Makers of jeans and workwear close trouser legs and sleeves with a felled seam: two cloth edges are hooked into each other and sewn down with three rows of double chainstitch. The leg becomes a tube as it is sewn, so a flat-bed machine can't finish it. They need an industrial feed-off-the-arm felling machine. One seated operator feeds in two panels, and the closed tube runs off the arm without being pulled by hand, cross seams included.

It runs two shifts a day in linty halls at 10 to 35 °C. Oil must not reach the cloth, and the operator must be able to rethread it without tools.

We are a sewing-machinery maker with our own machining, sheet-metal, grinding and assembly shops. Foundries, forges, moulders, heat treaters, platers, spring makers and bearing dealers supply us.

| Item | Target or limit |
|---|---|
| Volume | 400 a year |
| Works cost | €2,900 at most |
| Speed | 4,000 stitches/min |
| Rows | 3, spaced 3.2 mm (garment standard) |
| Stitch length | adjustable, 2.2 to 3.3 mm |
| Cloth | plies up to 1.0 mm; cross seams up to 3 mm higher |
| Needle force | 60 N, all three together |
| Girth of the arm at the needles | 190 mm at most |
| Arm from needles to column | 180 mm at least |
| Foot lift, by treadle | 6 mm at least |
| Size without stand | 450 x 320 x 420 mm (along the arm, across, high) |
| Mass | 28 kg at most |
| Drive (given) | V-belt, section Z; 1.8 N·m at the machine's pulley |
| Pedestal (given) | three M8 studs, screwed into the machine's base: two 66 mm apart, the third 53 mm from their line, on its centre |
| Needles (given) | 2 mm shank, 44 mm long |
| Safety | ISO 10821 |

---

**What 4,000 stitches a minute asks**

The shaft turns at 419 rad/s, and I lay the machine out for 4,500 a minute to keep a reserve. A needle stroke of 31.2 mm means 419² x 0.0156 = 2,740 m/s² at its ends, so every 10 g costs 27 N. A 6 mm needle bar, 139 mm long, weighs 31 g and needs 84 N. An 8 mm bar would need 150 N, so it is 6 mm. Piercing takes at most 60 N x 15.6 mm = 0.94 N·m, well under the belt's 1.8 N·m.

**Getting the leg off the arm**

The frame must stand on its pedestal without blocking the tube. With the main shaft parallel to the arm, the frame's rear leg would come down at the needles. At right angles, the 354.5 mm shaft alone exceeds the 320 mm width. I set the arm at 24.6° to the shaft. They cross in plan 300 mm from the needles, so there the shaft lies 300 x sin 24.6° = 125 mm to one side. That leaves about 60 mm between the frame's foot and the arm beside the needles, narrowing to about 25 mm at the foot's nearest corner.

**Three loopers inside 190 mm of girth**

Needles in one line across the seam would put all three loopers in one plane. I stagger them 5 mm along the seam, so each looper has its own plane and a 4.8 mm holder. All three sit on one 8 mm shaft. A 6.5 mm crank on a 16 mm lever swings their points, 22 mm from the axis, through about 18 mm. The feed lever also shifts the shaft lengthwise by 5 x 26/36 = 3.6 mm, so each looper passes behind its needle going in and in front coming back. The arm at the needles is about 49 mm wide and 46 mm deep, with a well-rounded underside.

**The needle drive**

An eccentric driving the bar directly would need 15.6 mm of throw. Round a 14 mm shaft its rim would exceed 45 mm and rub at 9.5 m/s. A lever with arms of 58 and 26 mm cuts the throw to 7 mm and the rim to 30 mm, or 6.3 m/s.

A plain bronze bearing still loses. The bar alone puts 84 x 58/26 = 187 N on a 30 x 12 mm surface, which gives a pv of 3.3 MPa·m/s; sintered bronze is good for about 1.8. The rod therefore runs in a drawn-cup needle bearing, on a hardened and ground rim.

A forged crank would balance better, but 400 a year don't carry its dies within the cost aim. I turn the eccentric from bearing steel, with a counterweight in one piece. Two sealed needle bearings carry the shaft at the crank chamber, and a bronze bush carries its lightly loaded front.

**Moving the seam**

Two eccentrics a quarter turn apart move the feed dog in an oval. A stud in a slotted lever sets the stitch from about 1.95 to 3.7 mm.

A toothed roller behind the foot pulls the seam off. An upright shaft with mitre gears could drive it, but it would need a sliding joint, because the roller lifts 11.3 mm. I use a ball-jointed rod and two bought one-way clutches on the roller's own shaft: one drives while the dog feeds, the other holds in between. Each is rated 1.7 N·m, or 179 N at the 9.5 mm roller radius. A second slotted crank matches the roller's step to the stitch, from 2.0 to 3.7 mm.

**Cross seams, foot and folder**

Two leaf springs press the roller bar down with about 90 N, and a coil spring passes about 42 N of that to the foot; both are estimates. The roller rises 4 mm before it picks up the foot, so it climbs a 3 mm step while the foot stays on the cloth. The lifter's finger lies open under the roller bar's pin, so a thick seam doesn't open the thread tensions; only the treadle does. Its chain pulls at 158 mm against 36 mm, so the leaves' 90 N ask for about 20 N; the return spring and the tensions come on top.

The folder has two converging scrolls of 0.5 mm stainless steel with 1.7 mm slits. At the exit their interleaved walls leave gaps of 1.7, 2.2 and 1.7 mm, which take one, two and one of the seam's four 1.0 mm plies. The upper scroll hangs on a spring and gives way to cross seams.

**Keeping oil and thread apart**

The crank chamber splashes from its own sump. A baffle closes the needle lever's window, and a wick returns what creeps through. A groove ground 0.24 mm off centre in the main shaft works a small pump for the column, and wicks feed the arm's joints. The looper threads cross the oily arm inside a stainless tube.

**Castings, plate and bar at 400 a year**

Frame, arm and head are sand-cast iron. One casting would close off the arm's inside to cutters and assembly. Iron fits the mass limit and is stiffer than aluminium. The castings need draft, cored rooms and bores that can be reached from outside. The top covers are milled from aluminium plate.

Most flat levers and links are laser-cut, then reamed, which asks for one thickness and separate bushes or pins. Parts with hubs or steps are milled, with round inside corners. Most shafts start as ground bar, and flats on the main shaft fix the timing. Thread eyelets are bent sheet, hardened or fitted with ceramic eyes where thread runs.

Bearings, clutches, ball joints, hinge, needles, ceramic eyes, dowels and screws are bought.

**Order of assembly**

The arm is filled first: levers, feed bar, looper shaft, loopers, dog and throat plate. The frame is lowered over the two feed rods and bolted down. The pump and the looper rod drop in, then take-up and needle lever and rod; the main shaft then slides through its hubs. Foot, needles, baffle and head follow, then the bars, the roller drive and the handwheel. Covers, leaf springs, tensions and folder close the machine.

**Check against the brief**

- Speed: to be tested.
- Rows: met, three at 3.2 mm.
- Stitch length: met, about 1.95 to 3.7 mm for the 2.2 to 3.3 mm asked.
- Cloth and cross seams: room for four 1.0 mm plies and 4 mm of free roller rise; sewing, and whether the tube runs off without a pull by hand, to be tested.
- Needle force: met, 0.94 of 1.8 N·m; friction to be tested.
- Girth: met, 171 mm of 190 mm at most.
- Needles to column: met, 209 mm to the casting, against at least 180 mm. The thread shield stands nearer and takes hand room beside the arm.
- Foot lift: met, 11.3 − 4 = 7.3 mm, over the 6 mm needed.
- Size: met, 381 x 265 x 363 mm within 450 x 320 x 420 mm.
- Mass: met, 22 of 28 kg.
- Belt, pedestal and needles: met, made to the given sizes.
- Oil on the cloth, and two shifts a day in lint at 10 to 35 °C: to be tested.
- Rethreading without tools: missed for the looper threads. Lid and looper door open by hand, but the bent tube takes a threading wire. Before release the threads must get a path outside the oil that opens by hand, which may thicken the arm.
- Safety: missed at the needles, the needle lever's thread eyelet and the roller's drive. Horns guard the chain cutter's edge, but the needles lie open to the operator's fingers: their plate hangs to the left and behind, and ends 22 mm above the throat plate. Before release a finger guard must close off their front and sides, and swing away by hand for threading. Its shape and hinge have to be worked out: the foot's toe ends only 2.5 mm short of the folder, and the needle threads move in front of the head. The model still lacks this guard, and still has the bent tube for the looper threads. Fingers can also reach the needle lever's thread eyelet, which swings in front of the head, and the roller's crank, link and rod behind it; both places need covers, which aren't drawn yet. Assessment to ISO 10821 still to be done.
- Works cost: not costed; it has to be added up against the €2,900 before release. The turned eccentric, laser-cut levers, gearless roller drive and bought joints serve it.
- Volume: the processes suit 400 a year.

Some weak spots remain. One counterweight leaves a shaking force, estimated at 315 N at 4,500 a minute; whether bearings and pedestal studs bear it for two shifts a day must be worked out. The plunger only holds the loopers drawn back; it doesn't swing them out, so threading through the door is slow. The thread controller's link has 1.5 mm of play in place of a second free pivot. The roller link's bearing is oiled by hand, at an interval still to be set. The feed dog can be set 0.75 mm lower, but only 0.2 mm higher. Throat plate, dog and foot are slow to mill, because their slots take only small cutters.

design.py (build123d, millimetres) builds the pieces and their assembly, and ends with product, the parts list, where each made piece names the folder of its shop programs. Its other words: bodies: what moves as one, the first standing still; joins: how the copies of a body hold; joints: a tree, each at 0 in the pose drawn; stops: copies that meet at the end of a range; loops: pins that close a linkage; followers: pushed along until they touch; springs: their two ends; cables: drawn only; order: each copy with the way it comes from, and how far; show: about six seconds of the product at work; stands: false if it is held, hung or bolted down; mounted: what a wall, door or bench holds; along: threaded on before the wire is fixed; pushed: stays until it is moved on; yearly: how many are made in a year; spec: the ratings, loads, sizes and flows of such a product. Part 1 of 5:

FILE: design.py
"""The arm lies along x with the middle needle on the z axis. Frame and head have axes of their own:
u along the main shaft toward the operator, v across it, away from the head."""

from functools import cache
from math import acos, asin, atan2, cos, degrees, dist, radians, sin, tan

from build123d import *


# A pump on the main shaft oils the column from the arm's sump, and wicks the arm's joints; the crank chamber splashes from a sump of its own
# Motor, belt and belt guard belong to the stand

# Layout
SKEW = 24.6  # main shaft to arm, in plan
NEEDLE_BAR, PRESSER_BAR, ROLLER_BAR = (-273, -125), (-278, -136), (-299, -126)  # u, v
DECK_Z, PLATE_Z, JOINT_Z, SHAFT_Z, TOP_Z = 81, 86, 112, 194, 240
SHEET, LID, RUBBER, GASKET = 3, 6, 0.6, 0.5  # flat covers, top covers, gaskets as cut and as squeezed
RUN, SNUG, TIGHT, PLAY = 0.03, 0.02, -0.01, 0.1  # reamers over and under size; end play of links
PITCH = {1.6: 0.35, 2: 0.4, 2.5: 0.45, 3: 0.5, 4: 0.7, 5: 0.8, 6: 1, 8: 1.25, 10: 1, 20: 1}  # M10 and M20 are fine

# Frame. Its sections are (z, circles (u, v, r) that the outline runs round)
FRAME_PARTING = -8
JOINT = [(-54, -33, 28), (-11, -8, 28), (-13, 10, 18), (-55, 2, 19), (-66, -8, 26)]
BEAM = [(-258, -15, 14), (-7, -8, 21), (-6.5, 10, 19), (-258, 15, 14), (-290, -8, 10)]
BEAM_Z = 182  # the column's arch and flare run out here
SHOULDER = [(224, 0), (234, 1), (TOP_Z, 3.5)]  # z, and how far the front end falls back
ROOM_END, ROOM_NOSE = [(-11.5, -4, 16), (-11.5, 4, 16)], [(-12, -1, 19), (-12, 1, 19)]
COLUMN_ROOM = [
    (124, [(-60, -26, 16), (-11, -8, 20), (-14, 9, 11), (-69, -8, 15)]),
    (152, [(-96, -13, 9), (-11.5, -4, 19), (-12, 2, 18), (-88, 5, 11)]),
    (174, [(-136, -12, 8), *ROOM_NOSE, (-136, 12, 8)]),
    (186, [(-144, -12, 8), *ROOM_NOSE, (-144, 12, 8)]),
]
BEAM_V, ROOM_V = 29, 20  # half widths, outside and inside
CHAMBER_U, CHAMBER_V, CHAMBER_Z = (-311, -257), (-76, 37), 141
CHAMBER_ROOM_U, CHAMBER_ROOM_V = (-303, -265), (-67, 28)
LEG_U, FOOT_U, FOOT_V, FOOT_Z = (-289, -263), (-310, -232), (-46, 52), 25
FOOT_BOLTS = [(-299, -30), (-299, 36), (-246, 3)]  # M8 studs of the pedestal
WEB_U, BRIDGE_U, LEDGE_U, LEDGE_Z = (-44, -34), (-180, -101), (-166, -152), 204.5
MAIN_BUSH, REAR_U, END_U = WEB_U[0] - 1, -310, 11
MAIN_BEARINGS, MAIN_SEAT = (-311, -262), 19.98  # N6 for drawn cups, which carry belt and needle drive; both seals face the pulley and keep the chamber's oil in
ARM_BOLTS, ARM_DOWELS, FLOOR_Z = [(-80, -12), (-21, -12)], [(-54, -44), (-8, 14)], 123
STRAP_WAY = (-72, -43, -29, 8)  # the frame is lowered over the feed rods, straps and all, and the oil runs back
ROD_WAY = [(-12.5, -19.5, 4.2), (-1, -14, 8), (-1, -6.5, 7)]  # the looper rod drops through with its ball joint
HEAD_BOLTS, HEAD_DOWELS = [(-296, 211), (-296, 169), (-269, 169)], [(-296, 190), (-268.5, 217.5)]
LEVER_WINDOW, BAFFLE_T, OIL_RETURN = (-284, -271, 176, 215), 0.6, (-278, 160)
THREAD_WINDOW, WIRE_U, WIRE_Z = (-151, -106, 181, 205), (-161, -101), 176
CHAMBER_SCREW, CHAMBER_SCREW_U, PLUG_U, CAP_U, CAP_STUB = (-38, 168), -257.4, -308.3, (-311.1, -256.9), 5.5
CHAMBER_DRAIN, CHAMBER_GAUGE = (-296, 152), (-278, 156)  # on the far side; the oil stands at the gauge's middle, under the head's floor
END_SCREWS = [(v, z) for v in (-16, 16) for z in (-16, 16)]
SHIELD_SCREWS, SHIELD_V = [(-83, 160), (-83, 200)], -35
EYELET_SCREWS = [(-244, 192), (-233, 210)]
SUPPORT_SCREWS, SUPPORT_Z = [(-235, 226), (-62, 226)], 245
CAST_OFF_SCREWS, LEG_SCREW, LEG_SCREW_V = [(-159, -12.5), (-159, 12.5)], (-272, 128), -51.5
ROD_ROOM = (-297, -278, 20, 31, 4)  # beside the needle rod's eye

# Top covers
LID_V, MIDDLE_U, CROWN, CROWN_V, DOMES_U = 24.5, (-154, -102), 3, 24.9, (-280, -19)  # the crown's rise and half width, and the centres of its ends
REAR_LID_SCREWS = [(u, v) for u in (-303, -265) for v in (-71.5, 32.5)] + [(u, v) for u in (-240, -163) for v in (-LID_V, LID_V)]
FRONT_LID_SCREWS = [(u, v) for u in (-94, -22) for v in (-LID_V, LID_V)]
PRIMING_PLUGS, OIL_CAPS, OIL_WINDOWS = [(-235, 0, CROWN), (-205, 0, CROWN)], [(-281, -30, 0), (-12, -12, 0.4)], [(-282, 7, 1.2), (-74, 0, 2.2)]  # u, v, and their seats in the crown
PLUNGER, PLUNGER_SEAT, PLUNGER_STROKE, THREAD_ENTRY = (-17.5, 8), 1.4, 8, (-147, 9)
LID_HINGE, HINGE_LONG, HINGE_SCREWS, LEAF_SCREWS = (-128, -31.5, TOP_Z + 0.5), 40, [(-13, 7), (13, 7)], [(-6, 9), (6, 9)]

# Head
HEAD_U, HEAD_V, HEAD_Z = (-312, -258), (-143, CHAMBER_V[0] - BAFFLE_T), (141, 243)
HEAD_ROOM, HEAD_SEAT_V = (-306.5, -84, 158.5, 221), -83  # rear wall, right wall, floor, roof
LEFT_SCREWS, ACCESS_SCREW, GUARD_SCREWS = [(-287, 235), (-287, 150)], (-287, 196), [(-303, 165), (-303, 152)]
FRONT_SCREWS, TAKE_UP_SCREW = [(-123, 237), (-116, 150)], (-104.5, 204.5)

# Arm. Its sections are (x, half width, underside, corner radius)
ARM_PARTING = 66
ARM = [(-39, 23, 47, 14), (-22, 24, 43.5, 15), (25, 25.5, 36, 17), (110, 30, 19, 18), (200, 35, 2.5, 16), (245, 35.5, 0.5, 13)]
ARM_ROOM = [(42, 18, 39, 9), (110, 21.5, 25, 10), (200, 26.5, 9, 10), (240, 27, 8, 8)]
HUB = [(237.5, -7.5, 29), (303.5, -21.5, 15), (301.5, 17, 17), (251, 25, 21), (237, 20, 27.5)]
HUB_ROOM = [(237.5, -7.5, 21), (297, -20, 8), (295, 16, 10), (251, 25, 13.5), (237, 20, 20)]
HUB_WINDOW, HUB_ROOF = [(238, 13, 8), (277, 13, 8), (256, 25, 8), (238, 25, 8)], 100
DECK_X, DECK_HALF, POCKET_X, POCKET_Z = (40, 207), (24.5, 33.5), 28, 49
DECK_SCREWS = [(x, side * y) for x, y in ((52, 21.3), (120, 25), (174, 28)) for side in (-1, 1)]
PLATE_HALF, PLATE_SCREWS, FOLDER_SCREWS = 22.5, [(-33, 0), (34, -6), (34, 5)], [(74, -9), (74, 9)]
SIDE_COVER, SIDE_Y, SIDE_T = (213, 304, 23, 70), -33.5, 5
SIDE_SCREWS = [(x, z) for x in (218, 255, 292) for z in (27, 66)]
GAUGE_X, GAUGE_Z, GAUGE_T, GAUGE_SCREWS = 313, 27, 4.6, [(y, z) for y in (-19, 17) for z in (24, 58)]
HUB_PLUG, HUB_PLUG_Y, SIDE_PLUG, ROCKER_PLUG_Y, DRAIN = (253, 88), -33, (285, 48), -30.5, (232, -4)
ARM_EYELET, SCALLOP_Y = (200, 72), -32.5
TUBE, TUBE_X, TUBE_R, TUBE_END = (-9, 68), (34, 186), 12, -25  # it takes the looper threads past the oil
DOOR_HINGE, DOOR_PIN, DOOR_LUGS, DOOR_OPEN, SILL_Y = (0, -15.6, 53.4), 2.5, (12, 24), 90, -12
WAY_Y, WAY_Z, BAR_GUIDE_X, GUARD_SCREW = (8.5, 18.5), 54, 34, (20.5, 8.5)
CUTTER, CUTTER_SCREWS = (-38.4, 10, PLATE_Z - 1.5), [(5, 76), (15, 76)]

SHAFT_D, SHAFT_U, FLAT, WHEEL_U, WHEEL_R = 14, (-379, -24.5), 6.2, -378, 87.5
PUMP_U, PUMP_T, PUMP_TOP, PUMP_THROW, PUMP_GROOVE, PUMP_PORT, PUMP_STAY = -83, 8, 26, 0.24, 13.48, 4.5, 11  # 0.03 ml a turn
OIL_TUBE_END, OIL_TUBE_RISE, OIL_TUBE_R = (-4, -3), 12, 6
LEVER_PIVOT, LEVER_U, LONG_ARM, SHORT_ARM = (-56, 199), -281, 58, 26
LONG_ANGLE, SHORT_ANGLE, NEEDLE_THROW, EYE_RADIUS = 195.5, -52, 7, 62
RACE_LONG, RELIEF, WEIGHT_T, WEIGHT_R, WEIGHT_PHASE = 14.5, 2, 12, 26, 165  # the eccentric's race and counterweight
CLAMP_PIN, HOLDER_Z, BAR_TOP = (-113, 165.5), (101, 116), 255
NEEDLE_TIP, NEEDLE_LONG, NEEDLE_SCREW_Z, HOLDER_FRONT = 67.5, 44, 105.5, 3.2  # needle system 128: shank 2, and 39 from butt to eye
GAUGE, STAGGER = 3.2, 5
NEEDLES = [(STAGGER * k, -GAUGE * k) for k in (1, 0, -1)]

# Looper take-up. The flats of two discs carry the threads toward the near side while the loopers back out; the finger casts them off as the needles enter
CAMS_U, CAM_T, CAM_R, CAM_FLAT, TAKE_UP_PHASE = (-140, -117.5), 2.5, 19, 10, 220
TAKE_UP_U, TAKE_UP_LONG, CAST_OFF_T = CAMS_U[0] - CAM_T / 2, CAMS_U[1] - CAMS_U[0] + CAM_T, 2
CAST_OFF_EYELETS, FINGER_SCREW = [(CAMS_U[0] - 9.3, -7), (CAMS_U[1] + 9.3, 7)], (sum(CAMS_U) / 2, 9)  # their screws
CAST_OFF_EXITS, SPARE_EXITS = [(-110.5, -15.5), (-106, -15.5)], [(-131.5, -15.5), (-126, -15.5), (-131, -10.5)]

# Loopers and feed; x, z in the arm
LOOPER_Z, LOOPER_R, LOOPER_GAP, LOOPER_THROW, LOOPER_ARM, LOOPER_DIP = 56, 22, 2.2, 6.5, 16, 30
NOSE_PLUGS = [((0, LOOPER_Z), 12.5), (TUBE, 6.1)]  # they shut the holes through which the seats of bush and tube are bored
LOOPER_LEVER_X, LOOPER_SHAFT_X, LOOPER_BUSHES, CRANK_U, CRANK_ANGLE = 274, (-8.5, 311), (29, 301), -12, -106
LIFT_PIVOT, LIFT_PIN, LIFT_KNEE, LIFT_BALL = (107, 39), (65, 47), (170, 24.5), (256, 25)
FEED_PIVOT, FEED_BALL, AVOID_PIN, CROSSHEAD_PIN = (274, 71), (238, 71), (276, 45), (252, 45)
ROCKER_PIVOT, ROCKER_PIN, ROD_KNEE, BAR_PIN, DOG_PIN = (170, 38), (170, 61), (209, 67), (65, 62), (-19, 61.5)
STITCH_STUD, FEED_THROW, DOG_KEY = HUB_PLUG, 2.5, 8
STITCH_WAY, STITCH_SLOT, STITCH_PEG = 106, (-7.7, 2), 4.6
LEVER_Y, LEVER_T, LINK_T, BALL_OFF, SOCKET = 16, 5, 4, 9, 22  # far face of the levers; ball joints DIN 71802 size 8
CROSS_SHAFTS = {"lift": (-28.5, 28.5), "rocker": (-32, 32), "feed": (-36, 38)}
DOG_Y, DOG_Z, TOOTH = 7, 84.8, 1.5
BAR_GUIDE_SCREW = (BAR_GUIDE_X, LEVER_Y - LEVER_T / 2)

# Presser and roller. The leaves press the roller bar down with 90 N, as the regulating nut sets them; the coil spring hands 42 N of it to the foot
ROLLER_MODULE, ROLLER_TEETH, ROLLER_W, FOOT_PIN, FORK_Z = 0.5, 36, 12, (-3, 91.3), (118, 125)
FORK_EYE, FOOT_LUG, LUG_R = 2.8, (3.5, 4.3), 0.8  # the lugs' ends lie so far beside and under the foot's pin
GUIDE_V, GUIDE_Z, CLIP_Z, COLLAR_Z = ROLLER_BAR[1], 180.4, 160.5, 246.5
SPRING_SEAT = GUIDE_Z + 2  # the foot's spring reaches up into the guide's eye
COLLAR_EARS = {8: -120, 6: -50}  # the way the ear points on the bar of each diameter
LIFT, LIFTER_PIVOT, LIFTER_GAP = 11.3, (-90, 176), 4  # the roller rises by the lift, the foot by the lift less the gap, which lets the roller climb a cross seam alone
ARM_Z = GUIDE_Z + 10 + LIFTER_GAP
LIFTER_HOOK, SPRING_PIN, LIFTER_PIN, LIFTER_EYE, LIFTER_U = (31, 158), (31, 227), (57, 168.5), (68, 168), HEAD_U[0] - PLAY - SHEET
LIFTER_STOP = (-120, LIFTER_PIVOT[1] - 12)  # the lifter rests on this pin
CONTROL_PINS, CONTROL_PIVOT, CONTROL_END, CONTROL_U = [(-137, ARM_Z), (-137, 177)], (-113, 186), (-50, 201), HEAD_U[1] + SHEET + PLAY
LEAF_NECK = 3.2  # the lower leaf's tip tilts in it
LEAF_Z, LEAF_T, LEAF_TIP, LEAF_RAMPS, LEAF_ANGLES, CREST_R, TIP_R = 259, 2, 12, (71.5, 18), (13, 38), 100, 20

PULLER_PIVOT, PULLER_ARM, PULLER_SET, PULLER_WAY, PULLER_SLOT = (-84, 230), 18, 16.5, -103, (-2, 10)  # 3.7 to 2 a stitch; as set, 3.3
PULLER_U, PULLER_THROW, PULLER_PHASE = HEAD_U[0] - 10 - PLAY, 2.5, PULLER_WAY
PULLER_RACE, PULLER_RACE_LONG, PULLER_RELIEF, PULLER_SEAT, PULLER_BOSS = 22, 11.2, 0.8, 27.97, 3  # the link runs in a drawn cup, seated R6 in a boss that stands out on both sides
CLUTCH_ARM, CLUTCH_LONG, CHEEK = 16, 15, 4

# Tensions. The lifter turns a shaft under them, whose flat raises a pin on each side of every upper disc
POSTS, POST_V, EYE_V = [-230 + 27 * k for k in range(6)], 43, 57
DISC_Z, DISC_T, NUT_Z, GUIDE_U, GUIDE_TOP = 251, 0.6, 272, -71, 361
GUIDE_EYES = [(u + 4, POST_V + 2) for u in POSTS]
GUIDE_SCREWS = [(GUIDE_U + 20, POST_V + 2), (GUIDE_U + 29, POST_V + 2)]
DISC_R, LOWER_DISC_R = 12.5, 10
RELEASE, RELEASE_FLAT, RELEASE_ARM, RELEASE_ANGLE = (POST_V, 232.6), 2, 45, 5
RELEASE_PINS, BEARING_SCREW = [(POSTS[0] + 27 * (k - 0.5), POST_V) for k in range(7)], (-74, 52)
RELEASE_U, BEARING_U = (LIFTER_U - SHEET - 6 - 2 * PLAY, -68), (BEARING_SCREW[0] - 3, BEARING_SCREW[0] + 3)

# Folder
FOLDER_X, FOLDER_T, SCROLL_T, SCROLL_R, SCROLL_Y, PLY = 23, 2, 0.5, 2.2, 2.8, 1.7  # at the exit the curls leave a seam 10 wide; PLY is the slit for each panel
SCROLLS = {"lower": (37, 8, 5, 2), "upper": (-27, 8, 2.2, 12)}  # length; at the mouth the curl's radius, and how far it has moved out; angle between the legs
TAIL, TAIL_ANGLE, TAIL_T = (49.5, -0.8), 45, 0.6

FRAME = Rot(0, 0, -SKEW) * Pos(-NEEDLE_BAR[0], -NEEDLE_BAR[1], 0)
X, Y, Z = (1, 0, 0), (0, 1, 0), (0, 0, 1)
UP, DOWN = (Align.CENTER, Align.CENTER, Align.MIN), (Align.CENTER, Align.CENTER, Align.MAX)


# Places
def at(x, y, z, way=(0, 0, 1), across=None):
    return Location(Plane((x, y, z), x_dir=across, z_dir=way))


def on_x(x, y=0, z=0):
    return at(x, y, z, (1, 0, 0), (0, 1, 0))


def on_y(y, x=0, z=0):
    return at(x, y, z, (0, -1, 0), (1, 0, 0))


def world(u, v, z=0):
    return tuple((FRAME * Pos(u, v, z)).position)


def in_frame(x, y, z=0):
    return tuple((FRAME.inverse() * Pos(x, y, z)).position)


def polar(r, angle, about=(0, 0)):
    return about[0] + r * cos(radians(angle)), about[1] + r * sin(radians(angle))


def rel(point, origin):
    return point[0] - origin[0], point[1] - origin[1]


def bearing(a, b):
    return degrees(atan2(b[1] - a[1], b[0] - a[0]))


FLIP = Rot(0, 180, 0)
LONG_PIN, SHORT_PIN = polar(LONG_ARM, LONG_ANGLE, LEVER_PIVOT), polar(SHORT_ARM, SHORT_ANGLE, LEVER_PIVOT)
NEEDLE_PHASE = bearing(SHORT_PIN, (0, SHAFT_Z))
NEEDLE_ECC = polar(NEEDLE_THROW, NEEDLE_PHASE, (0, SHAFT_Z))
LINK_Y = LEVER_Y - LEVER_T - PLAY
PRESSER_XY, ROLLER_XY = world(*PRESSER_BAR)[:2], world(*ROLLER_BAR)[:2]
SEAM_ANGLE = bearing(NEEDLES[2], NEEDLES[0])
LOOPER_ANGLES, LOOPER_EYES = [degrees(asin((LOOPER_GAP - y) / (LOOPER_R - 0.6))) for x, y in NEEDLES], (95, 148)
LOOPER_PIN = polar(LOOPER_ARM, 180 + LOOPER_DIP, (0, LOOPER_Z))
CRANK_PIN = polar(LOOPER_THROW, CRANK_ANGLE, (0, SHAFT_Z))
BALLS = {  # lower and upper centre of each rod
    name: (low, world(in_frame(*low)[0], *polar(FEED_THROW, phase, (0, SHAFT_Z))))
    for name, low, phase in (("lift", (LIFT_BALL[0], LEVER_Y + BALL_OFF, LIFT_BALL[1]), 90), ("feed", (FEED_BALL[0], LEVER_Y + BALL_OFF, FEED_BALL[1]), 0))
}
BALLS["looper"] = ((LOOPER_LEVER_X + 8 + BALL_OFF, *LOOPER_PIN), world(CRANK_U + BALL_OFF, *CRANK_PIN))
ROLLER_R = ROLLER_MODULE * (ROLLER_TEETH + 2) / 2
ROLLER_AT = (ROLLER_XY[0], PLATE_Z + PLAY + ROLLER_R)  # x, z; the guide pin holds its teeth just off the throat plate
CLUTCH_Y = [ROLLER_W / 2 + PLAY + k * (CLUTCH_LONG + 2 * PLAY) for k in (0, 1)]  # where the clutches begin
CLUTCH_END = CLUTCH_Y[1] + CLUTCH_LONG
PULLER_STUD, PULLER_BALL = polar(PULLER_SET, PULLER_WAY, PULLER_PIVOT), polar(PULLER_ARM, 180, PULLER_PIVOT)
PULLER_ECC, PULLER_ECC_U = polar(PULLER_THROW, PULLER_PHASE, (0, SHAFT_Z)), PULLER_U - 7.5
ROLLER_STEP = degrees(2 * PULLER_THROW * PULLER_ARM / PULLER_SET / CLUTCH_ARM)  # a stitch
BALLS["puller"] = ((ROLLER_AT[0] - CLUTCH_ARM, CLUTCH_END + BALL_OFF, ROLLER_AT[1]), world(PULLER_U - BALL_OFF, *PULLER_BALL))
FEED_ECC_U = [in_frame(*BALLS[name][1])[0] - 10.6 for name in ("lift", "feed")]
FLATS = [WHEEL_U + 4.2, LEVER_U + 7, *[u + 3.5 for u in FEED_ECC_U], TAKE_UP_U + TAKE_UP_LONG / 2, CRANK_U - 16.5, PULLER_ECC_U + 14.2]  # the set screws on them fix the timing
RISE, FALL = (radians(a) for a in LEAF_ANGLES)
CREST_V = ROLLER_BAR[1] + LEAF_TIP + (TIP_R + LEAF_T + CREST_R) * sin(RISE) + LEAF_RAMPS[0] * cos(RISE)
CREST_Z = LEAF_Z + (TIP_R + LEAF_T + CREST_R) * (1 - cos(RISE)) + LEAF_RAMPS[0] * sin(RISE)  # underside of the lower leaf
REST_V = CREST_V + (TIP_R + LEAF_T + CREST_R) * sin(FALL) + LEAF_RAMPS[1] * cos(FALL) + 9
REST_Z = CREST_Z - (TIP_R + LEAF_T + CREST_R) * (1 - cos(FALL)) - LEAF_RAMPS[1] * sin(FALL)
LID_Z, CROWN_R = TOP_Z + GASKET + LID, (CROWN_V**2 + CROWN**2) / (2 * CROWN)
FOOT_SWING = bearing((0, 0), FOOT_LUG) - degrees(asin((FORK_EYE + LUG_R) / dist((0, 0), FOOT_LUG)))
LIFTED_PIN = (LIFTER_PIVOT[0] - GUIDE_V, GUIDE_Z + LIFT - LIFTER_PIVOT[1])
LIFTER_SWING = bearing((0, 0), LIFTED_PIN) - degrees(asin((GUIDE_Z - LIFTER_PIVOT[1]) / dist((0, 0), LIFTED_PIN)))
RELEASE_PIN = polar(RELEASE_ARM, RELEASE_ANGLE, RELEASE)
OIL_TUBE_ANGLE, OIL_TUBE_LONG = bearing((PUMP_U, PUMP_PORT), OIL_TUBE_END), round(dist((PUMP_U, PUMP_PORT), OIL_TUBE_END))
OIL_HOLES = [round(in_frame(*BALLS[name][1])[0] - PUMP_U) for name in ("feed", "lift")]  # along the oil tube, over the straps
PUMP_SEAT = SHAFT_Z + PUMP_GROOVE / 2 - PUMP_THROW


# Features
def belt(*circles):
    """The face within a belt round circles (x, y, r), given anticlockwise."""
    pairs = list(zip(circles, circles[1:] + circles[:1]))
    normals = [bearing(a, b) - degrees(acos((a[2] - b[2]) / dist(a[:2], b[:2]))) for a, b in pairs]
    edges = []
    for (a, b), n, following in zip(pairs, normals, normals[1:] + normals[:1]):
        edges.append(Edge.make_line(polar(a[2], n, a), polar(b[2], n, b)))
        edges.append(Edge.make_three_point_arc(*(polar(b[2], n + (following - n) % 360 * k / 2, b) for k in range(3))))
    return Face(Wire(edges))

def rect(x0, x1, y0, y1, r=0):
    face = Pos((x0 + x1) / 2, (y0 + y1) / 2) * Face.make_rect(x1 - x0, y1 - y0)
    return face.fillet_2d(r, face.vertices()) if r else face


def round_(r, x=0, y=0):
    return Pos(x, y) * Face(Wire.make_circle(r))


def outline(*corners):
    """The face within corners (x, y) or (x, y, radius), given anticlockwise."""
    face = Face(Wire.make_polygon([c[:2] for c in corners]))
    for c in corners:
        if len(c) == 3:
            face = face.fillet_2d(c[2], [face.vertices().sort_by_distance(c[:2])[0]])
    return face

def pad(face, height, place=Pos(), mode=Mode.ADD):
    extrude(place * face, height, dir=Plane(place).z_dir, mode=mode)


def pocket(face, depth, place):
    pad(face, -depth, place, Mode.SUBTRACT)


def spun(*profile):
    """Revolves corners (r, z) or (r, z, radius) about z."""
    revolve(Plane.XZ * outline(*profile), Axis.Z)


def holes(place, spots, d, depth, sink=0):
    """Holes down from a place, with a 90 degree countersink of diameter sink."""
    with Locations(place), Locations(*spots):
        Cylinder(d / 2, depth, align=DOWN, mode=Mode.SUBTRACT)
        if sink:
            Cone(d / 2, sink / 2, (sink - d) / 2, align=DOWN, mode=Mode.SUBTRACT)


def tapped(place, spots, m, depth, sink=0):
    """Blind threads, with the tap drill running on."""
    holes(place, spots, m, depth, sink)
    holes(place, spots, m - PITCH[m], depth + 2 * PITCH[m])


def spot_faces(place, spots, d, height=6):
    holes(place * Pos(0, 0, height), spots, d, height)


def stud(m, start, end):
    """Profile corners of a thread from its chamfered end to the relief at its shoulder."""
    p, way = PITCH[m], 1 if end > start else -1
    root, relief = m / 2 - 0.7 * p, max(1.5 * p, 1.1)
    return [(root, start), (m / 2, start + way * 0.7 * p), (m / 2, end - way * relief), (root, end - way * relief), (root, end)]


def spanner_flats(across, z0, z1):
    for x in (across / 2, -across / 2 - 5):
        pad(rect(x, x + 5, -10, 10), z1 - z0, Pos(0, 0, z0), Mode.SUBTRACT)


def centre_hole(z, way=1):
    return [(0.92, z), (0, z - 1.6 * way)]


def allowance(angle, r, t):
    return radians(abs(angle)) * (r + k_factor(r, t) * t)


def k_factor(r, t):
    return 0.38 if r <= t else 0.43 if r <= 3 * t else 0.5


def bends(t, *legs):
    """(flat before, angle, inside radius) for each bend, as (y of its middle in the blank, angle, radius)."""
    y, out = 0, []
    for flat, angle, r in legs:
        out.append((y + flat + allowance(angle, r, t) / 2, angle, r))
        y += flat + allowance(angle, r, t)
    return out


def past(t, folds):
    """Where the last leg begins in the blank."""
    return folds[-1][0] + allowance(*folds[-1][1:3], t) / 2


def fold_line(y, angle, r, skew=0):
    return Pos(0, y) * Rot(0, 0, skew)


def last_leg(t, folds):
    """Where the blank comes to lie beyond its folds."""
    place = Pos()
    for fold in folds:
        (angle, r), half, line = fold[1:3], allowance(*fold[1:3], t) / 2, fold_line(*fold)
        hinge = Pos(0, -half, t + r if angle > 0 else -r)
        place = place * line * hinge * Rot(angle, 0, 0) * hinge.inverse() * Pos(0, -2 * half) * line.inverse()
    return place


def folded(blank, t, folds):
    """Folds a blank of thickness t along lines (y, angle, radius) or (y, angle, radius, skew), up for a positive angle."""
    with BuildPart() as p:
        rest = blank
        for k, fold in enumerate(folds):
            (angle, r), half, line, place = fold[1:3], allowance(*fold[1:3], t) / 2, fold_line(*fold), last_leg(t, folds[:k])
            pad(rest & line * rect(-500, 500, -500, -half), t, place)
            axis = Axis((0, -half, t + r if angle > 0 else -r), (angle, 0, 0)).located(place * line)
            for leg in (line.inverse() * rest & rect(-500, 500, -half, 0.01 - half)).faces():
                width = leg.bounding_box()
                revolve(place * line * on_y(-half) * rect(width.min.X, width.max.X, 0, t), axis, abs(angle))
            rest = rest & line * rect(-500, 500, half, 500)
        if rest:
            pad(rest, t, last_leg(t, folds))
    return p.part


def blank(face, *punched, cut=()):
    """A flat outline less holes (spots, d) and other faces."""
    with BuildSketch() as s:
        add(face)
        for spots, d in punched:
            with Locations(*spots):
                Circle(d / 2, mode=Mode.SUBTRACT)
        for opening in cut:
            add(opening, mode=Mode.SUBTRACT)
    return s.sketch


def plate(face, t):
    with BuildPart() as p:
        pad(face, t)
    return p.part


def sleeve(outer, wall, long):
    with BuildPart() as p:
        spun((outer / 2 - wall, 0), (outer / 2, 0), (outer / 2, long), (outer / 2 - wall, long))
    return p.part


def slot(a, b, width):
    return belt((*a, width / 2), (*b, width / 2))


O = [(0, 0)]


# Castings
def drafted(face, v0, v1):
    """A section in u, z, drawn out both ways from the frame's parting."""
    for v in (v0, v1):
        extrude(on_y(FRAME_PARTING) * face, abs(v - FRAME_PARTING), dir=(0, v - FRAME_PARTING, 0), taper=1)


def column_section(t):
    """From the joint (0) to the beam (1): the arch reaches back while the flare dies away."""
    rise = t * (1.55 - 0.55 * t)
    reach, flare = 0.35 * t + 0.65 * t**3, (1 - rise) ** 2.5
    circles = [(a[0] + (b[0] - a[0]) * (reach if a[0] < -50 else 1 - flare), b[1] + (a[1] - b[1]) * flare, b[2] + (a[2] - b[2]) * flare) for a, b in zip(JOINT, BEAM)]
    return Pos(0, 0, JOINT_Z + (BEAM_Z - JOINT_Z) * rise) * belt(*circles)


@cache
def frame_body():
    with BuildPart() as leg:
        drafted(rect(*LEG_U, FOOT_Z + 5, CHAMBER_Z + 20, 3), -70, 60)
        with BuildSketch(Plane.YZ):
            with BuildLine():
                ThreePointArc((-62, CHAMBER_Z + 5), (-38, 100), (FOOT_V[0], 55))
                Polyline((FOOT_V[0], 55), (FOOT_V[0], FOOT_Z), (FOOT_V[1], FOOT_Z), (CHAMBER_V[1] - 4, CHAMBER_Z + 5), (-62, CHAMBER_Z + 5))
            make_face()
        extrude(amount=-400, mode=Mode.INTERSECT)
    with BuildPart() as p:
        loft([column_section(k / 12) for k in range(13)])
        pad(belt(*BEAM), SHOULDER[0][0] - BEAM_Z, Pos(0, 0, BEAM_Z))
        loft([Pos(0, 0, z) * belt(*[(u - back * (u > -50), v, r) for u, v, r in BEAM]) for z, back in SHOULDER])
        drafted(outline((CHAMBER_U[0], CHAMBER_Z, 16), (CHAMBER_U[1], CHAMBER_Z, 16), (CHAMBER_U[1], TOP_Z + 5), (CHAMBER_U[0], TOP_Z + 5)), *CHAMBER_V)
        drafted(rect(ROLLER_BAR[0] - 10, ROLLER_BAR[0] + 10, TOP_Z - 16, TOP_Z + 5, 4), -20, REST_V + 9)  # lug for the leaf springs and the release shaft
        drafted(rect(*FOOT_U, FOOT_Z - 5, FOOT_Z + 13, 3), FOOT_V[0] - 2, FOOT_V[1] + 2)
        add(leg.part)
        drafted(rect(FOOT_U[0] + 1, LEG_U[0] + 5, FOOT_Z + 5, CHAMBER_Z + 20, 3), FRAME_PARTING - 7, FRAME_PARTING + 7)  # rib behind the leg
        with Locations(on_x(END_U, 0, SHAFT_Z)):
            Cylinder(27, 16, align=DOWN)
        with Locations(on_y(SHIELD_V)), Locations(*SHIELD_SCREWS):
            Cone(7, 5.5, 9, align=DOWN)
        with Locations(on_y(LEG_SCREW_V, *LEG_SCREW)):
            Cone(5.5, 4.5, 9, align=DOWN)
        split(bisect_by=Plane.XY.offset(TOP_Z), keep=Keep.BOTTOM)
        split(bisect_by=Plane.XY.offset(FOOT_Z), keep=Keep.TOP)
    return p.part


@cache
def frame_room():
    with BuildPart() as p:
        loft([Pos(0, 0, z) * belt(*circles) for z, circles in COLUMN_ROOM], ruled=True)
        floor = COLUMN_ROOM[-1][0]
        pad(belt((-240, -12, 8), *ROOM_END, (-240, 12, 8)), TOP_Z + 5 - floor, Pos(0, 0, floor))
        pad(rect(-248, -240, -9, 9, 3), -2.5, Pos(0, 0, floor))  # run-out for the bearing seat's reamer
        pad(rect(*WEB_U, 176, 212, 4), 2 * BEAM_V, on_y(BEAM_V), Mode.SUBTRACT)
        for u in BRIDGE_U:
            pad(rect(u, u + 13, TOP_Z - 8, TOP_Z + 15, 3), 2 * BEAM_V, on_y(BEAM_V), Mode.SUBTRACT)
        for v in (9, -BEAM_V):
            pad(rect(*LEDGE_U, v, v + BEAM_V - 9, 3), LEDGE_Z - 180, Pos(0, 0, 180), Mode.SUBTRACT)
        pad(rect(*CHAMBER_ROOM_U, CHAMBER_Z + 6, TOP_Z + 13, 8), CHAMBER_ROOM_V[1] - CHAMBER_ROOM_V[0], on_y(CHAMBER_ROOM_V[1]))
        pad(rect(*ROD_ROOM), TOP_Z + 5 - 168, Pos(0, 0, 168))
        for u, way, spot, r, long in ((-304, 1, (0, SHAFT_Z), 15, 7), (-304, 1, LEVER_PIVOT, 10.5, 9), (-264, -1, LEVER_PIVOT, 10.5, 6)):
            with Locations(at(u, *spot, (way, 0, 0))):
                Cylinder(r, long, align=UP, mode=Mode.SUBTRACT)  # bearing bosses
    return p.part


def frame_windows():
    """Cast through the near wall, for the needle lever and the looper threads."""
    for window, r, v in ((LEVER_WINDOW, 5.5, CHAMBER_ROOM_V[0]), (THREAD_WINDOW, 6, -ROOM_V)):
        extrude(on_y(v) * rect(*window, r), 13, taper=-1.5, mode=Mode.SUBTRACT)


HINGE_SEAT = rect(LID_HINGE[0] - 20.5, LID_HINGE[0] + 20.5, -40, -10)
FLOOR_WAYS = [Pos(0, 0, JOINT_Z) * way for way in (rect(*STRAP_WAY, 5.5), belt(*ROD_WAY))]


def make_frame():
    top, near, rear = Pos(0, 0, TOP_Z), on_y(-BEAM_V), on_x(REAR_U) * FLIP
    with BuildPart() as p:
        add(frame_body())
        add(frame_room(), mode=Mode.SUBTRACT)
        frame_windows()
        # Top
        tapped(top, REAR_LID_SCREWS + FRONT_LID_SCREWS, 3, 6)
        tapped(top, [(ROLLER_BAR[0], REST_V)], 5, 8)
        pocket(HINGE_SEAT, 1.5, top)
        tapped(Pos(*LID_HINGE[:2], TOP_Z - 1.5), HINGE_SCREWS, 3, 6, 4)
        tapped(Pos(0, 0, LEDGE_Z), CAST_OFF_SCREWS, 3, 6)
        spot_faces(Pos(0, 0, FLOOR_Z), ARM_BOLTS, 14, 20)
        # Underside
        under = Pos(0, 0, JOINT_Z) * FLIP
        for spots, d, depth in ((ARM_BOLTS, 9, 12), (ARM_DOWELS, 6 + SNUG, 9.5)):
            holes(under, [(-u, v) for u, v in spots], d, depth)
        for face in FLOOR_WAYS:
            pad(face, 14, mode=Mode.SUBTRACT)
        holes(Pos(0, 0, FOOT_Z) * FLIP, [(-u, v) for u, v in FOOT_BOLTS], 8, 14)
        # Along the main shaft
        spot_faces(rear, [(0, SHAFT_Z)], 28)
        holes(rear, [(0, SHAFT_Z)], MAIN_SEAT, 63)
        spot_faces(on_x(END_U), [(0, SHAFT_Z)], 55)
        holes(on_x(END_U), [(0, SHAFT_Z)], 34, 14)
        holes(on_x(END_U), [(0, SHAFT_Z)], 20, END_U - WEB_U[0] + 1)
        tapped(on_x(END_U, 0, SHAFT_Z), END_SCREWS, 3, 6)
        holes(on_x(CAP_U[1]), [LEVER_PIVOT], 12 + RUN, CAP_U[1] - CAP_U[0])
        holes(on_x(CHAMBER_SCREW_U), [CHAMBER_SCREW], 5, 9, 11.2)
        spot_faces(on_x(PLUG_U, *SHORT_PIN) * FLIP, O, 24)  # way to the needle rod's screw
        holes(on_x(PLUG_U, *SHORT_PIN) * FLIP, O, 20, 6)
        holes(on_x(ROLLER_BAR[0] + 11), [RELEASE], 8 + RUN, 22)
        holes(on_x(CHAMBER_U[0], *SPRING_PIN) * FLIP, O, 4 + TIGHT, 7.5)
        # Head side and far side
        seat = on_y(CHAMBER_V[0])
        tapped(seat, HEAD_BOLTS, 6, 10)
        holes(seat, HEAD_DOWELS, 5 + TIGHT, 9.5)
        holes(seat, [OIL_RETURN], 5.5, 9.5)
        tapped(on_y(LEG_SCREW_V), [LEG_SCREW], 4, 6)
        tapped(near, EYELET_SCREWS, 4, 8)
        for u, d in zip(WIRE_U, (2.05, 3.3)):  # the wider hole takes up the wire's scatter
            holes(on_y(-BEAM_V - 1), [(u, WIRE_Z)], d, 5.5)
        tapped(on_y(SHIELD_V), SHIELD_SCREWS, 5, 8)
        tapped(on_y(BEAM_V) * FLIP, [(-u, z) for u, z in SUPPORT_SCREWS], 5, 10)
        holes(at(PUMP_U, BEAM_V, SHAFT_Z + PUMP_STAY, Y), O, 4, 9.5)
        holes(at(CHAMBER_DRAIN[0], CHAMBER_V[1], CHAMBER_DRAIN[1], Y), O, 5, 9.5, 11.2)
        holes(at(CHAMBER_GAUGE[0], CHAMBER_V[1], CHAMBER_GAUGE[1], Y), O, 18, 9.5)
    return p.part


def arm_section(x, half, bottom, r):
    side = [(half - r - 1, bottom + r, r), (half - 12, ARM_PARTING, 12), (half - 4.5, DECK_Z + 1, 3)]
    return on_x(x) * belt(*side, *[(-y, z, radius) for y, z, radius in side[::-1]])


def joint_in_arm(wall=0):
    return belt(*[(*world(u, v)[:2], r - wall) for u, v, r in JOINT])


@cache
def arm_body(stock=0):
    with BuildPart() as hub:
        parting = Pos(0, 0, ARM_PARTING) * belt(*HUB)
        extrude(parting, ARM_PARTING, dir=(0, 0, -1), taper=1)
        fillet(hub.edges().group_by(Axis.Z)[0], 13)
        loft([parting, Pos(0, 0, JOINT_Z) * joint_in_arm()])
    with BuildPart() as p:
        loft([arm_section(*row) for row in ARM])
        split(bisect_by=Plane.XY.offset(DECK_Z + stock), keep=Keep.BOTTOM)
        pad(outline((ARM[0][0], ARM_PARTING), (ARM[0][0] + 0.5, DECK_Z + 9), (-50, ARM_PARTING), (ARM[0][0] + 0.5, 40)), 60, on_y(30), Mode.SUBTRACT)  # draft
        add(hub.part)
    return p.part


@cache
def arm_room():
    with BuildPart() as p:
        loft([on_x(x) * outline((-half, bottom, r), (half, bottom, r), (half, DECK_Z + 5), (-half, DECK_Z + 5)) for x, half, bottom, r in ARM_ROOM], ruled=True)
        pad(rect(DECK_X[1] - 6, 250, -40, 40), 20, Pos(0, 0, DECK_Z - 5), Mode.SUBTRACT)
        pad(belt(*HUB_ROOM), ARM_PARTING - 7, Pos(0, 0, 7))
        loft([Pos(0, 0, ARM_PARTING) * belt(*HUB_ROOM), Pos(0, 0, HUB_ROOF) * joint_in_arm(7)])
        pad(belt(*HUB_WINDOW), 25, Pos(0, 0, HUB_ROOF - 8))
        pad(rect(210, 300, -40, -23.5), 10.5, Pos(0, 0, 21), Mode.SUBTRACT)  # keeps the side cover's lower screws out of the oil
    return p.part


SIDE_WINDOW = rect(225, 297, 32, 61, 6)
ARM_POCKETS = {  # place, outline, depth
    "dog pocket": (Pos(0, 0, DECK_Z), rect(-POCKET_X, POCKET_X, -40, 19, 5.5), 27),
    "looper pocket": (Pos(0, 0, DECK_Z - 27), rect(-POCKET_X, POCKET_X, -40, 12, 5.5), DECK_Z - 27 - POCKET_Z),
    "room for the door": (on_y(-27), rect(-POCKET_X, POCKET_X, 25, POCKET_Z + 6, 4.4), SILL_Y + 27),
    "way for the feed bar": (Pos(0, 0, DECK_Z), rect(20, 50, *WAY_Y, 4.4), DECK_Z - WAY_Z),
    "way for the looper rod": (FRAME * Pos(0, 0, JOINT_Z), belt(*ROD_WAY), 16),
    "cutter seat": (at(CUTTER[0] - 2, CUTTER[1], DECK_Z, (-1, 0, 0), Y), rect(-15, 15, -6, 9.5, 4.4), 2),
    "cover seat": (on_y(SIDE_Y - 4), rect(SIDE_COVER[0] - 0.5, SIDE_COVER[1] + 0.5, SIDE_COVER[2] - 0.5, SIDE_COVER[3] + 0.5, 4.5), 4),
    "side window": (on_y(SIDE_Y), SIDE_WINDOW, 12),
    "eyelet seat": (on_y(SCALLOP_Y - 4), rect(179, 209, 62, 79, 4.5), 4),
    "gauge seat": (on_x(GAUGE_X + 6), rect(-42, 42, 12, 69), 6),
    "gauge window": (on_x(GAUGE_X), rect(-14, 12, 17, 47, 5.5), 10),
}


def make_arm():
    deck, top, side, end = Pos(0, 0, DECK_Z), Pos(0, 0, JOINT_Z), on_y(SIDE_Y), on_x(GAUGE_X)
    with BuildPart() as p:
        add(arm_body())
        add(arm_room(), mode=Mode.SUBTRACT)
        for place, face, depth in ARM_POCKETS.values():
            pocket(face, depth, place)
        # Top
        tapped(deck, DECK_SCREWS + PLATE_SCREWS, 3, 6)
        tapped(top, [world(*spot)[:2] for spot in ARM_BOLTS], 8, 14)
        holes(top, [world(*spot)[:2] for spot in ARM_DOWELS], 6 + TIGHT, 9.5)
        tapped(Pos(0, 0, POCKET_Z), [GUARD_SCREW], 3, 6)
        # Near side
        tapped(side, SIDE_SCREWS, 3, 6)
        tapped(on_y(SCALLOP_Y), [ARM_EYELET], 3, 8)
        holes(on_y(SCALLOP_Y), [(TUBE_X[1], TUBE[1])], 8.05, 9)
        for y, spot, m in ((HUB_PLUG_Y, HUB_PLUG, 20), (ROCKER_PLUG_Y, ROCKER_PIN, 10)):
            spot_faces(on_y(y), [spot], m + 4)
            holes(on_y(y), [spot], m, 10)
        holes(on_y(-40), [LIFT_PIVOT, ROCKER_PIVOT, FEED_PIVOT], 8 - SNUG, 85)
        for name, spot in (("lift", LIFT_PIVOT), ("rocker", ROCKER_PIVOT)):
            spot_faces(on_y(CROSS_SHAFTS[name][0]), [spot], 10)  # the shaft is set flush with it
        # Ends and underside
        holes(end, [(0, LOOPER_Z)], 12, 10)
        tapped(end, GAUGE_SCREWS, 3, 6)
        holes(on_x(ARM[0][0]) * FLIP, [(0, LOOPER_Z)], 12, 83)
        for (spot, d), depth in zip(NOSE_PLUGS, (12, 83)):
            holes(on_x(ARM[0][0], *spot) * FLIP, O, d, depth)
        holes(on_x(ARM[0][0], *DOOR_HINGE[1:]) * FLIP, O, DOOR_PIN + TIGHT, 76)
        tapped(on_x(CUTTER[0]) * FLIP, [(-y, z) for y, z in CUTTER_SCREWS], 3, 6)
        holes(Pos(*DRAIN, 2.5) * FLIP, O, 10, 7)  # drain
        spot_faces(Pos(*DRAIN, 2.5) * FLIP, O, 14)
    return p.part


EYELET_ROOM, EYELET_DEPTH = rect(-118, -92, 205, 236.5, 4.5), 20  # for the needle lever's eyelet
HOLDER_ROOM, HOLDER_DEPTH = Pos(*NEEDLE_BAR, HEAD_Z[0]) * Rot(0, 0, SEAM_ANGLE + SKEW) * rect(-11, 11, -5.5, 5.5, 3.3), 7.5

GUIDE_SLOT = slot((GUIDE_V, GUIDE_Z + 0.1), (GUIDE_V, GUIDE_Z + LIFT - 0.1), 4.2)

def head_room():
    u, v, floor, roof = HEAD_ROOM
    with BuildPart() as p:
        extrude(on_x(u) * rect(-170, v - 1.5, floor, roof, 3), 55, dir=(1, 0, 0), taper=-1)
    return p.part


def make_nose_plug(d):
    return make_shaft(d - 0.05, 10)


def make_head():
    left, front, top, seat = on_y(HEAD_V[0]), on_x(HEAD_U[1]), Pos(0, 0, HEAD_Z[1]), on_y(HEAD_V[1]) * FLIP
    with BuildPart() as p:
        pad(outline((HEAD_V[0], HEAD_Z[0]), (HEAD_V[1], HEAD_Z[0], 10), (HEAD_V[1], HEAD_Z[1], 4), (HEAD_V[0], HEAD_Z[1])), HEAD_U[1] - HEAD_U[0], on_x(HEAD_U[0]))
        add(head_room(), mode=Mode.SUBTRACT)
        pocket(EYELET_ROOM, EYELET_DEPTH, front)
        pad(HOLDER_ROOM, HOLDER_DEPTH, mode=Mode.SUBTRACT)
        holes(top, [NEEDLE_BAR, PRESSER_BAR], 10, 110)
        holes(top, [ROLLER_BAR], 12, 110)
        pocket(rect(-LEVER_WINDOW[1], -LEVER_WINDOW[0], *LEVER_WINDOW[2:], 5.5), 11, seat)
        holes(seat, [(-u, z) for u, z in HEAD_BOLTS], 6.6, 11)
        holes(seat, [(-u, z) for u, z in HEAD_DOWELS], 5 + SNUG, 11)
        holes(seat, [(-OIL_RETURN[0], OIL_RETURN[1])], 5.5, 11)
        spot_faces(on_y(HEAD_SEAT_V), HEAD_BOLTS, 11)
        tapped(left, LEFT_SCREWS, 4, 6.5)
        holes(left, GUARD_SCREWS[1:], 4.5, 2)  # room for the screw's tip
        tapped(front, FRONT_SCREWS, 4, 6.5)
        holes(front, [(-80, 208)], 3, 4)
        rear = on_x(HEAD_ROOM[0] + 1)
        pocket(GUIDE_SLOT, 8, rear)
        holes(rear, [LIFTER_PIVOT], 5, 8)
        holes(rear, [LIFTER_STOP], 4 + TIGHT, 8)
        tapped(on_x(HEAD_U[0], *PULLER_PIVOT) * FLIP, O, 6, 11)
    return p.part


def make_baffle():
    """Clamped between frame and head, it closes the window round the needle lever; what creeps through drains back."""
    face = rect(CHAMBER_U[0] + 2, CHAMBER_U[1] - 2, 151, TOP_Z - 2, 3)
    return plate(blank(face, (HEAD_BOLTS, 6.6), (HEAD_DOWELS, 5.2), ([OIL_RETURN], 5.5), cut=[rect(LEVER_U - 0.4, LEVER_U + 6.4, 184, 213, 0.5)]), BAFFLE_T)


def make_handwheel():
    """With the pulley for a Z section V-belt, ISO 4183."""
    with BuildPart() as p:
        spun((7 + SNUG / 2, 0), (7 + SNUG / 2, -48), (20, -48), (22, -38, 4), (WHEEL_R - 16, -38, 4), (WHEEL_R - 13, -47, 3), (WHEEL_R, -46, 8), (WHEEL_R, -24, 8), (WHEEL_R - 13, -23, 3), (WHEEL_R - 16, -30, 4),
             (37.5, -30, 3), (37, -22), (35, -22), (35, -20.25), (24, -16.9), (24, -13.9), (35, -10.55), (35, -8.4), (15, -8.4), (15, 0))
        holes(at(0, 15, -4.2, (0, 1, 0)), O, 5, 10)
    return p.part


# Covers and gaskets
def rear_lid_outline():
    u0, u1, v0, v1 = CHAMBER_U[0] + 1, CHAMBER_U[1] - 0.5, CHAMBER_V[0] + 0.3, CHAMBER_V[1]
    return outline((u0, v0, 6), (u1, v0, 6), (u1, -BEAM_V, 6), (MIDDLE_U[0] - 0.3, -BEAM_V), (MIDDLE_U[0] - 0.3, BEAM_V), (u1, BEAM_V, 3.3), (u1, v1, 4.5), (u0, v1, 6))


def front_lid_outline():
    return outline((MIDDLE_U[1] + 0.3, -BEAM_V), (10, -BEAM_V, 24), (10, BEAM_V, 27), (MIDDLE_U[1] + 0.3, BEAM_V))


def lid(face, t, span, screws=()):
    """A top cover with its long edges rounded, and crowned over a span of u; the crown's outer ends are domed."""
    arc = round_(CROWN_R, 0, t + CROWN - CROWN_R)
    with BuildPart() as p:
        pad(face, t)
        seams = [e for e in p.edges().filter_by(Axis.Y) if min(abs(e.center().X - u) for u in MIDDLE_U) < 1]
        fillet([e for e in p.edges().group_by(Axis.Z)[-1] if e not in seams], 4)
        pad(arc & rect(-CROWN_V, CROWN_V, t - 1, 20), span[1] - span[0], on_x(span[0]))
        for u, way in zip(DOMES_U, (1, -1)):
            if u in span:
                revolve(on_x(u) * (arc & rect(0, CROWN_V, t - 1, 20)), Axis((u, 0, 0), (0, 0, way)), 180)
        if screws:
            holes(Pos(0, 0, t), screws, 3.4, t)
            spot_faces(Pos(0, 0, t - 2.5), screws, 6)
    return p.part


def seats(*fittings):
    """Spot face and hole in a top cover for each (place, flange, hole)."""
    for spot, flange, d in fittings:
        spot_faces(Pos(0, 0, LID), [spot], flange + 0.5)
        holes(Pos(0, 0, LID), [spot], d, LID + CROWN)


LID_SPANS = {"rear": (DOMES_U[0], MIDDLE_U[0] - 0.3), "middle": MIDDLE_U, "front": (MIDDLE_U[1] + 0.3, DOMES_U[1])}


def make_rear_cover():
    with BuildPart() as p:
        add(lid(rear_lid_outline(), LID, LID_SPANS["rear"], REAR_LID_SCREWS))
        holes(Pos(0, 0, LID), PRIMING_PLUGS, 4, LID + CROWN, 7.5)
        seats((OIL_CAPS[0], 17, 10), (OIL_WINDOWS[0], 23, 18), ((ROLLER_BAR[0], CREST_V), 14, 6))
    return p.part


def make_front_cover():
    with BuildPart() as p:
        add(lid(front_lid_outline(), LID, LID_SPANS["front"], FRONT_LID_SCREWS))
        seats((OIL_CAPS[1], 17, 10), (OIL_WINDOWS[1], 23, 18), ((*PLUNGER, PLUNGER_SEAT), 18, 14))
    return p.part


def make_middle_cover():
    t, (u, v, _) = LID + GASKET, LID_HINGE
    with BuildPart() as p:
        add(lid(rect(*MIDDLE_U, -BEAM_V, BEAM_V), t, MIDDLE_U))
        pad(rect(u - 20.5, u + 20.5, -40, v + 15, 3.5), 2.5, mode=Mode.SUBTRACT)
        holes(Pos(u, v, t + 1.5), LEAF_SCREWS, 3.4, t + 2, 8.6)
        pocket(slot(THREAD_ENTRY, (THREAD_ENTRY[0], 40), 6), t + CROWN, Pos(0, 0, t + CROWN))  # for the looper threads
    return p.part


def make_rear_gasket():
    openings = [rect(*CHAMBER_ROOM_U, CHAMBER_ROOM_V[0] + 2, CHAMBER_ROOM_V[1] - 2, 6), rect(-246, BRIDGE_U[0], -18, 18, 6)]
    return plate(blank(rear_lid_outline(), (REAR_LID_SCREWS, 3.4), cut=openings), RUBBER)


def make_front_gasket():
    return plate(blank(front_lid_outline(), (FRONT_LID_SCREWS, 3.4), cut=[rect(-88, 3, -19, 19, 14)]), RUBBER)


def flat_cover(face, screws, m=3, t=SHEET):
    with BuildPart() as p:
        pad(face, t)
        holes(Pos(0, 0, t), screws, m + 0.4, t, {3: 5.6, 4: 7.5}[m])
    return p.part


def make_end_cover():
    return flat_cover(Face(Wire.make_circle(27)), END_SCREWS)


def make_end_gasket():
    return plate(blank(Face(Wire.make_circle(27)), (O, 35), (END_SCREWS, 3.4)), RUBBER)


def side_outline():
    return blank(rect(*SIDE_COVER, 4), ([FEED_PIVOT], 9))


def make_side_cover():
    with BuildPart() as p:
        add(flat_cover(side_outline(), SIDE_SCREWS, t=SIDE_T))
        holes(Pos(0, 0, SIDE_T), [SIDE_PLUG], 20, SIDE_T)
    return p.part


def make_side_gasket():
    return plate(blank(side_outline(), (SIDE_SCREWS, 3.4), cut=[SIDE_WINDOW]), RUBBER)


GAUGE_CORNERS = [(y, GAUGE_T - r, r) for x, y, r in HUB[1:3]]  # the hub's corners, across the cover


def gauge_outline():
    return rect(-31.5, 27.5, 12.5, 68.5, 2)


def make_gauge_cover():
    """It runs round both corners of the hub, flush with the casting."""
    top = Pos(0, 0, GAUGE_T)
    with BuildPart() as p:
        pad(gauge_outline(), GAUGE_T + 1)
        pad(belt(*GAUGE_CORNERS), 80, on_y(80), Mode.INTERSECT)
        holes(top, GAUGE_SCREWS, 3.4, GAUGE_T, 5.6)
        holes(top, [(0, GAUGE_Z)], 18, GAUGE_T)
    return p.part


def make_gauge_gasket():
    return plate(blank(gauge_outline(), (GAUGE_SCREWS, 3.4), cut=[rect(-14, 12, 17, 63, 5)]), RUBBER)


def deck_outline():
    (x0, x1), (y0, y1) = DECK_X, DECK_HALF
    return outline((x0, -y0), (x1, -y1, 2), (x1, y1, 2), (x0, y0))


def make_arm_cover():
    """The channel takes the folder's slide."""
    with BuildPart() as p:
        add(flat_cover(deck_outline(), DECK_SCREWS))
        half = [(84, 14, 3.5), (122, 14, 8), (130, 7, 8), (DECK_X[1] + 5, 7)]
        pocket(outline(*[(x, -y, *r) for x, y, *r in half], *half[::-1]), 1, Pos(0, 0, SHEET))
        holes(Pos(0, 0, SHEET), FOLDER_SCREWS, 3, SHEET)
    return p.part


def make_arm_gasket():
    return plate(blank(deck_outline(), (DECK_SCREWS, 3.4), cut=[outline((44, -17, 3), (200, -25, 3), (200, 25, 3), (44, 17, 3))]), RUBBER)


def make_left_cover():
    """Notched at the corner, where the presser bar shows."""
    u0, u1 = HEAD_U
    face = outline((u0, HEAD_Z[0], 2), (u1 - 3, HEAD_Z[0]), (u1 - 3, 159), (-271, 159, 2), (-271, 221, 2), (u1 - 3, 221), (u1 - 3, HEAD_Z[1] - 1), (u0, HEAD_Z[1] - 1, 4))
    with BuildPart() as p:
        add(flat_cover(blank(face, ([(-299, 234)], 6)), LEFT_SCREWS, 4))
        holes(Pos(0, 0, SHEET), [ACCESS_SCREW], 4, SHEET)
        holes(Pos(0, 0, SHEET), GUARD_SCREWS, 3, SHEET)
    return p.part


def make_head_cover():
    """The curved slot lets the needle lever's eyelet through."""
    with BuildSketch() as s:
        add(outline((-139, HEAD_Z[0] + 2), (-83, HEAD_Z[0] + 2, 6), (-83, HEAD_Z[1], 3), (-139, HEAD_Z[1]), (-139, 221), (-131, 221, 2), (-131, 159, 2), (-139, 159)))
        SlotArc(Edge.make_three_point_arc(*(polar(EYE_RADIUS, a, LEVER_PIVOT) for a in (181, 164, 147))), 8, mode=Mode.SUBTRACT)
    with BuildPart() as p:
        add(flat_cover(s.sketch, FRONT_SCREWS, 4))
        holes(Pos(0, 0, SHEET), [CONTROL_PIVOT], 5, SHEET)
        holes(Pos(0, 0, SHEET), [TAKE_UP_SCREW], 3, SHEET)
    return p.part


DOOR = bends(1, (1.5, 36, 42), (3, 102, 3), (2.3, 270, (DOOR_PIN + PLAY) / 2))
DOOR_EYE = (last_leg(1, DOOR) * Pos(0, past(1, DOOR), 1 + DOOR[2][2])).position
DOOR_EDGE = (-DOOR_EYE.Y, 1 - DOOR_EYE.Z)  # shut, it lies against the throat plate
DOOR_SHUT = degrees(acos((-PLATE_HALF - DOOR_HINGE[1]) / dist((0, 0), DOOR_EDGE))) - bearing((0, 0), DOOR_EDGE)


def door_blank():
    """From the top edge down; the eyes reach out to the washers."""
    half, shell, neck, end, (inner, outer) = POCKET_X - 0.5, past(1, DOOR[:1]) + 1.5, past(1, DOOR[:2]) + 1, past(1, DOOR), DOOR_LUGS
    side = [(half, 0, 1), (half, shell, 1), (outer, shell, 1), (outer, neck), (half, neck), (half, end), (inner, end), (inner, shell, 1)]
    return outline(*side, *[(-x, *rest) for x, *rest in side[::-1]])


def make_looper_door():
    """A shell that follows the arm, on two curved lugs; wave washers beside their curled eyes hold it open or shut."""
    return folded(door_blank(), 1, DOOR)
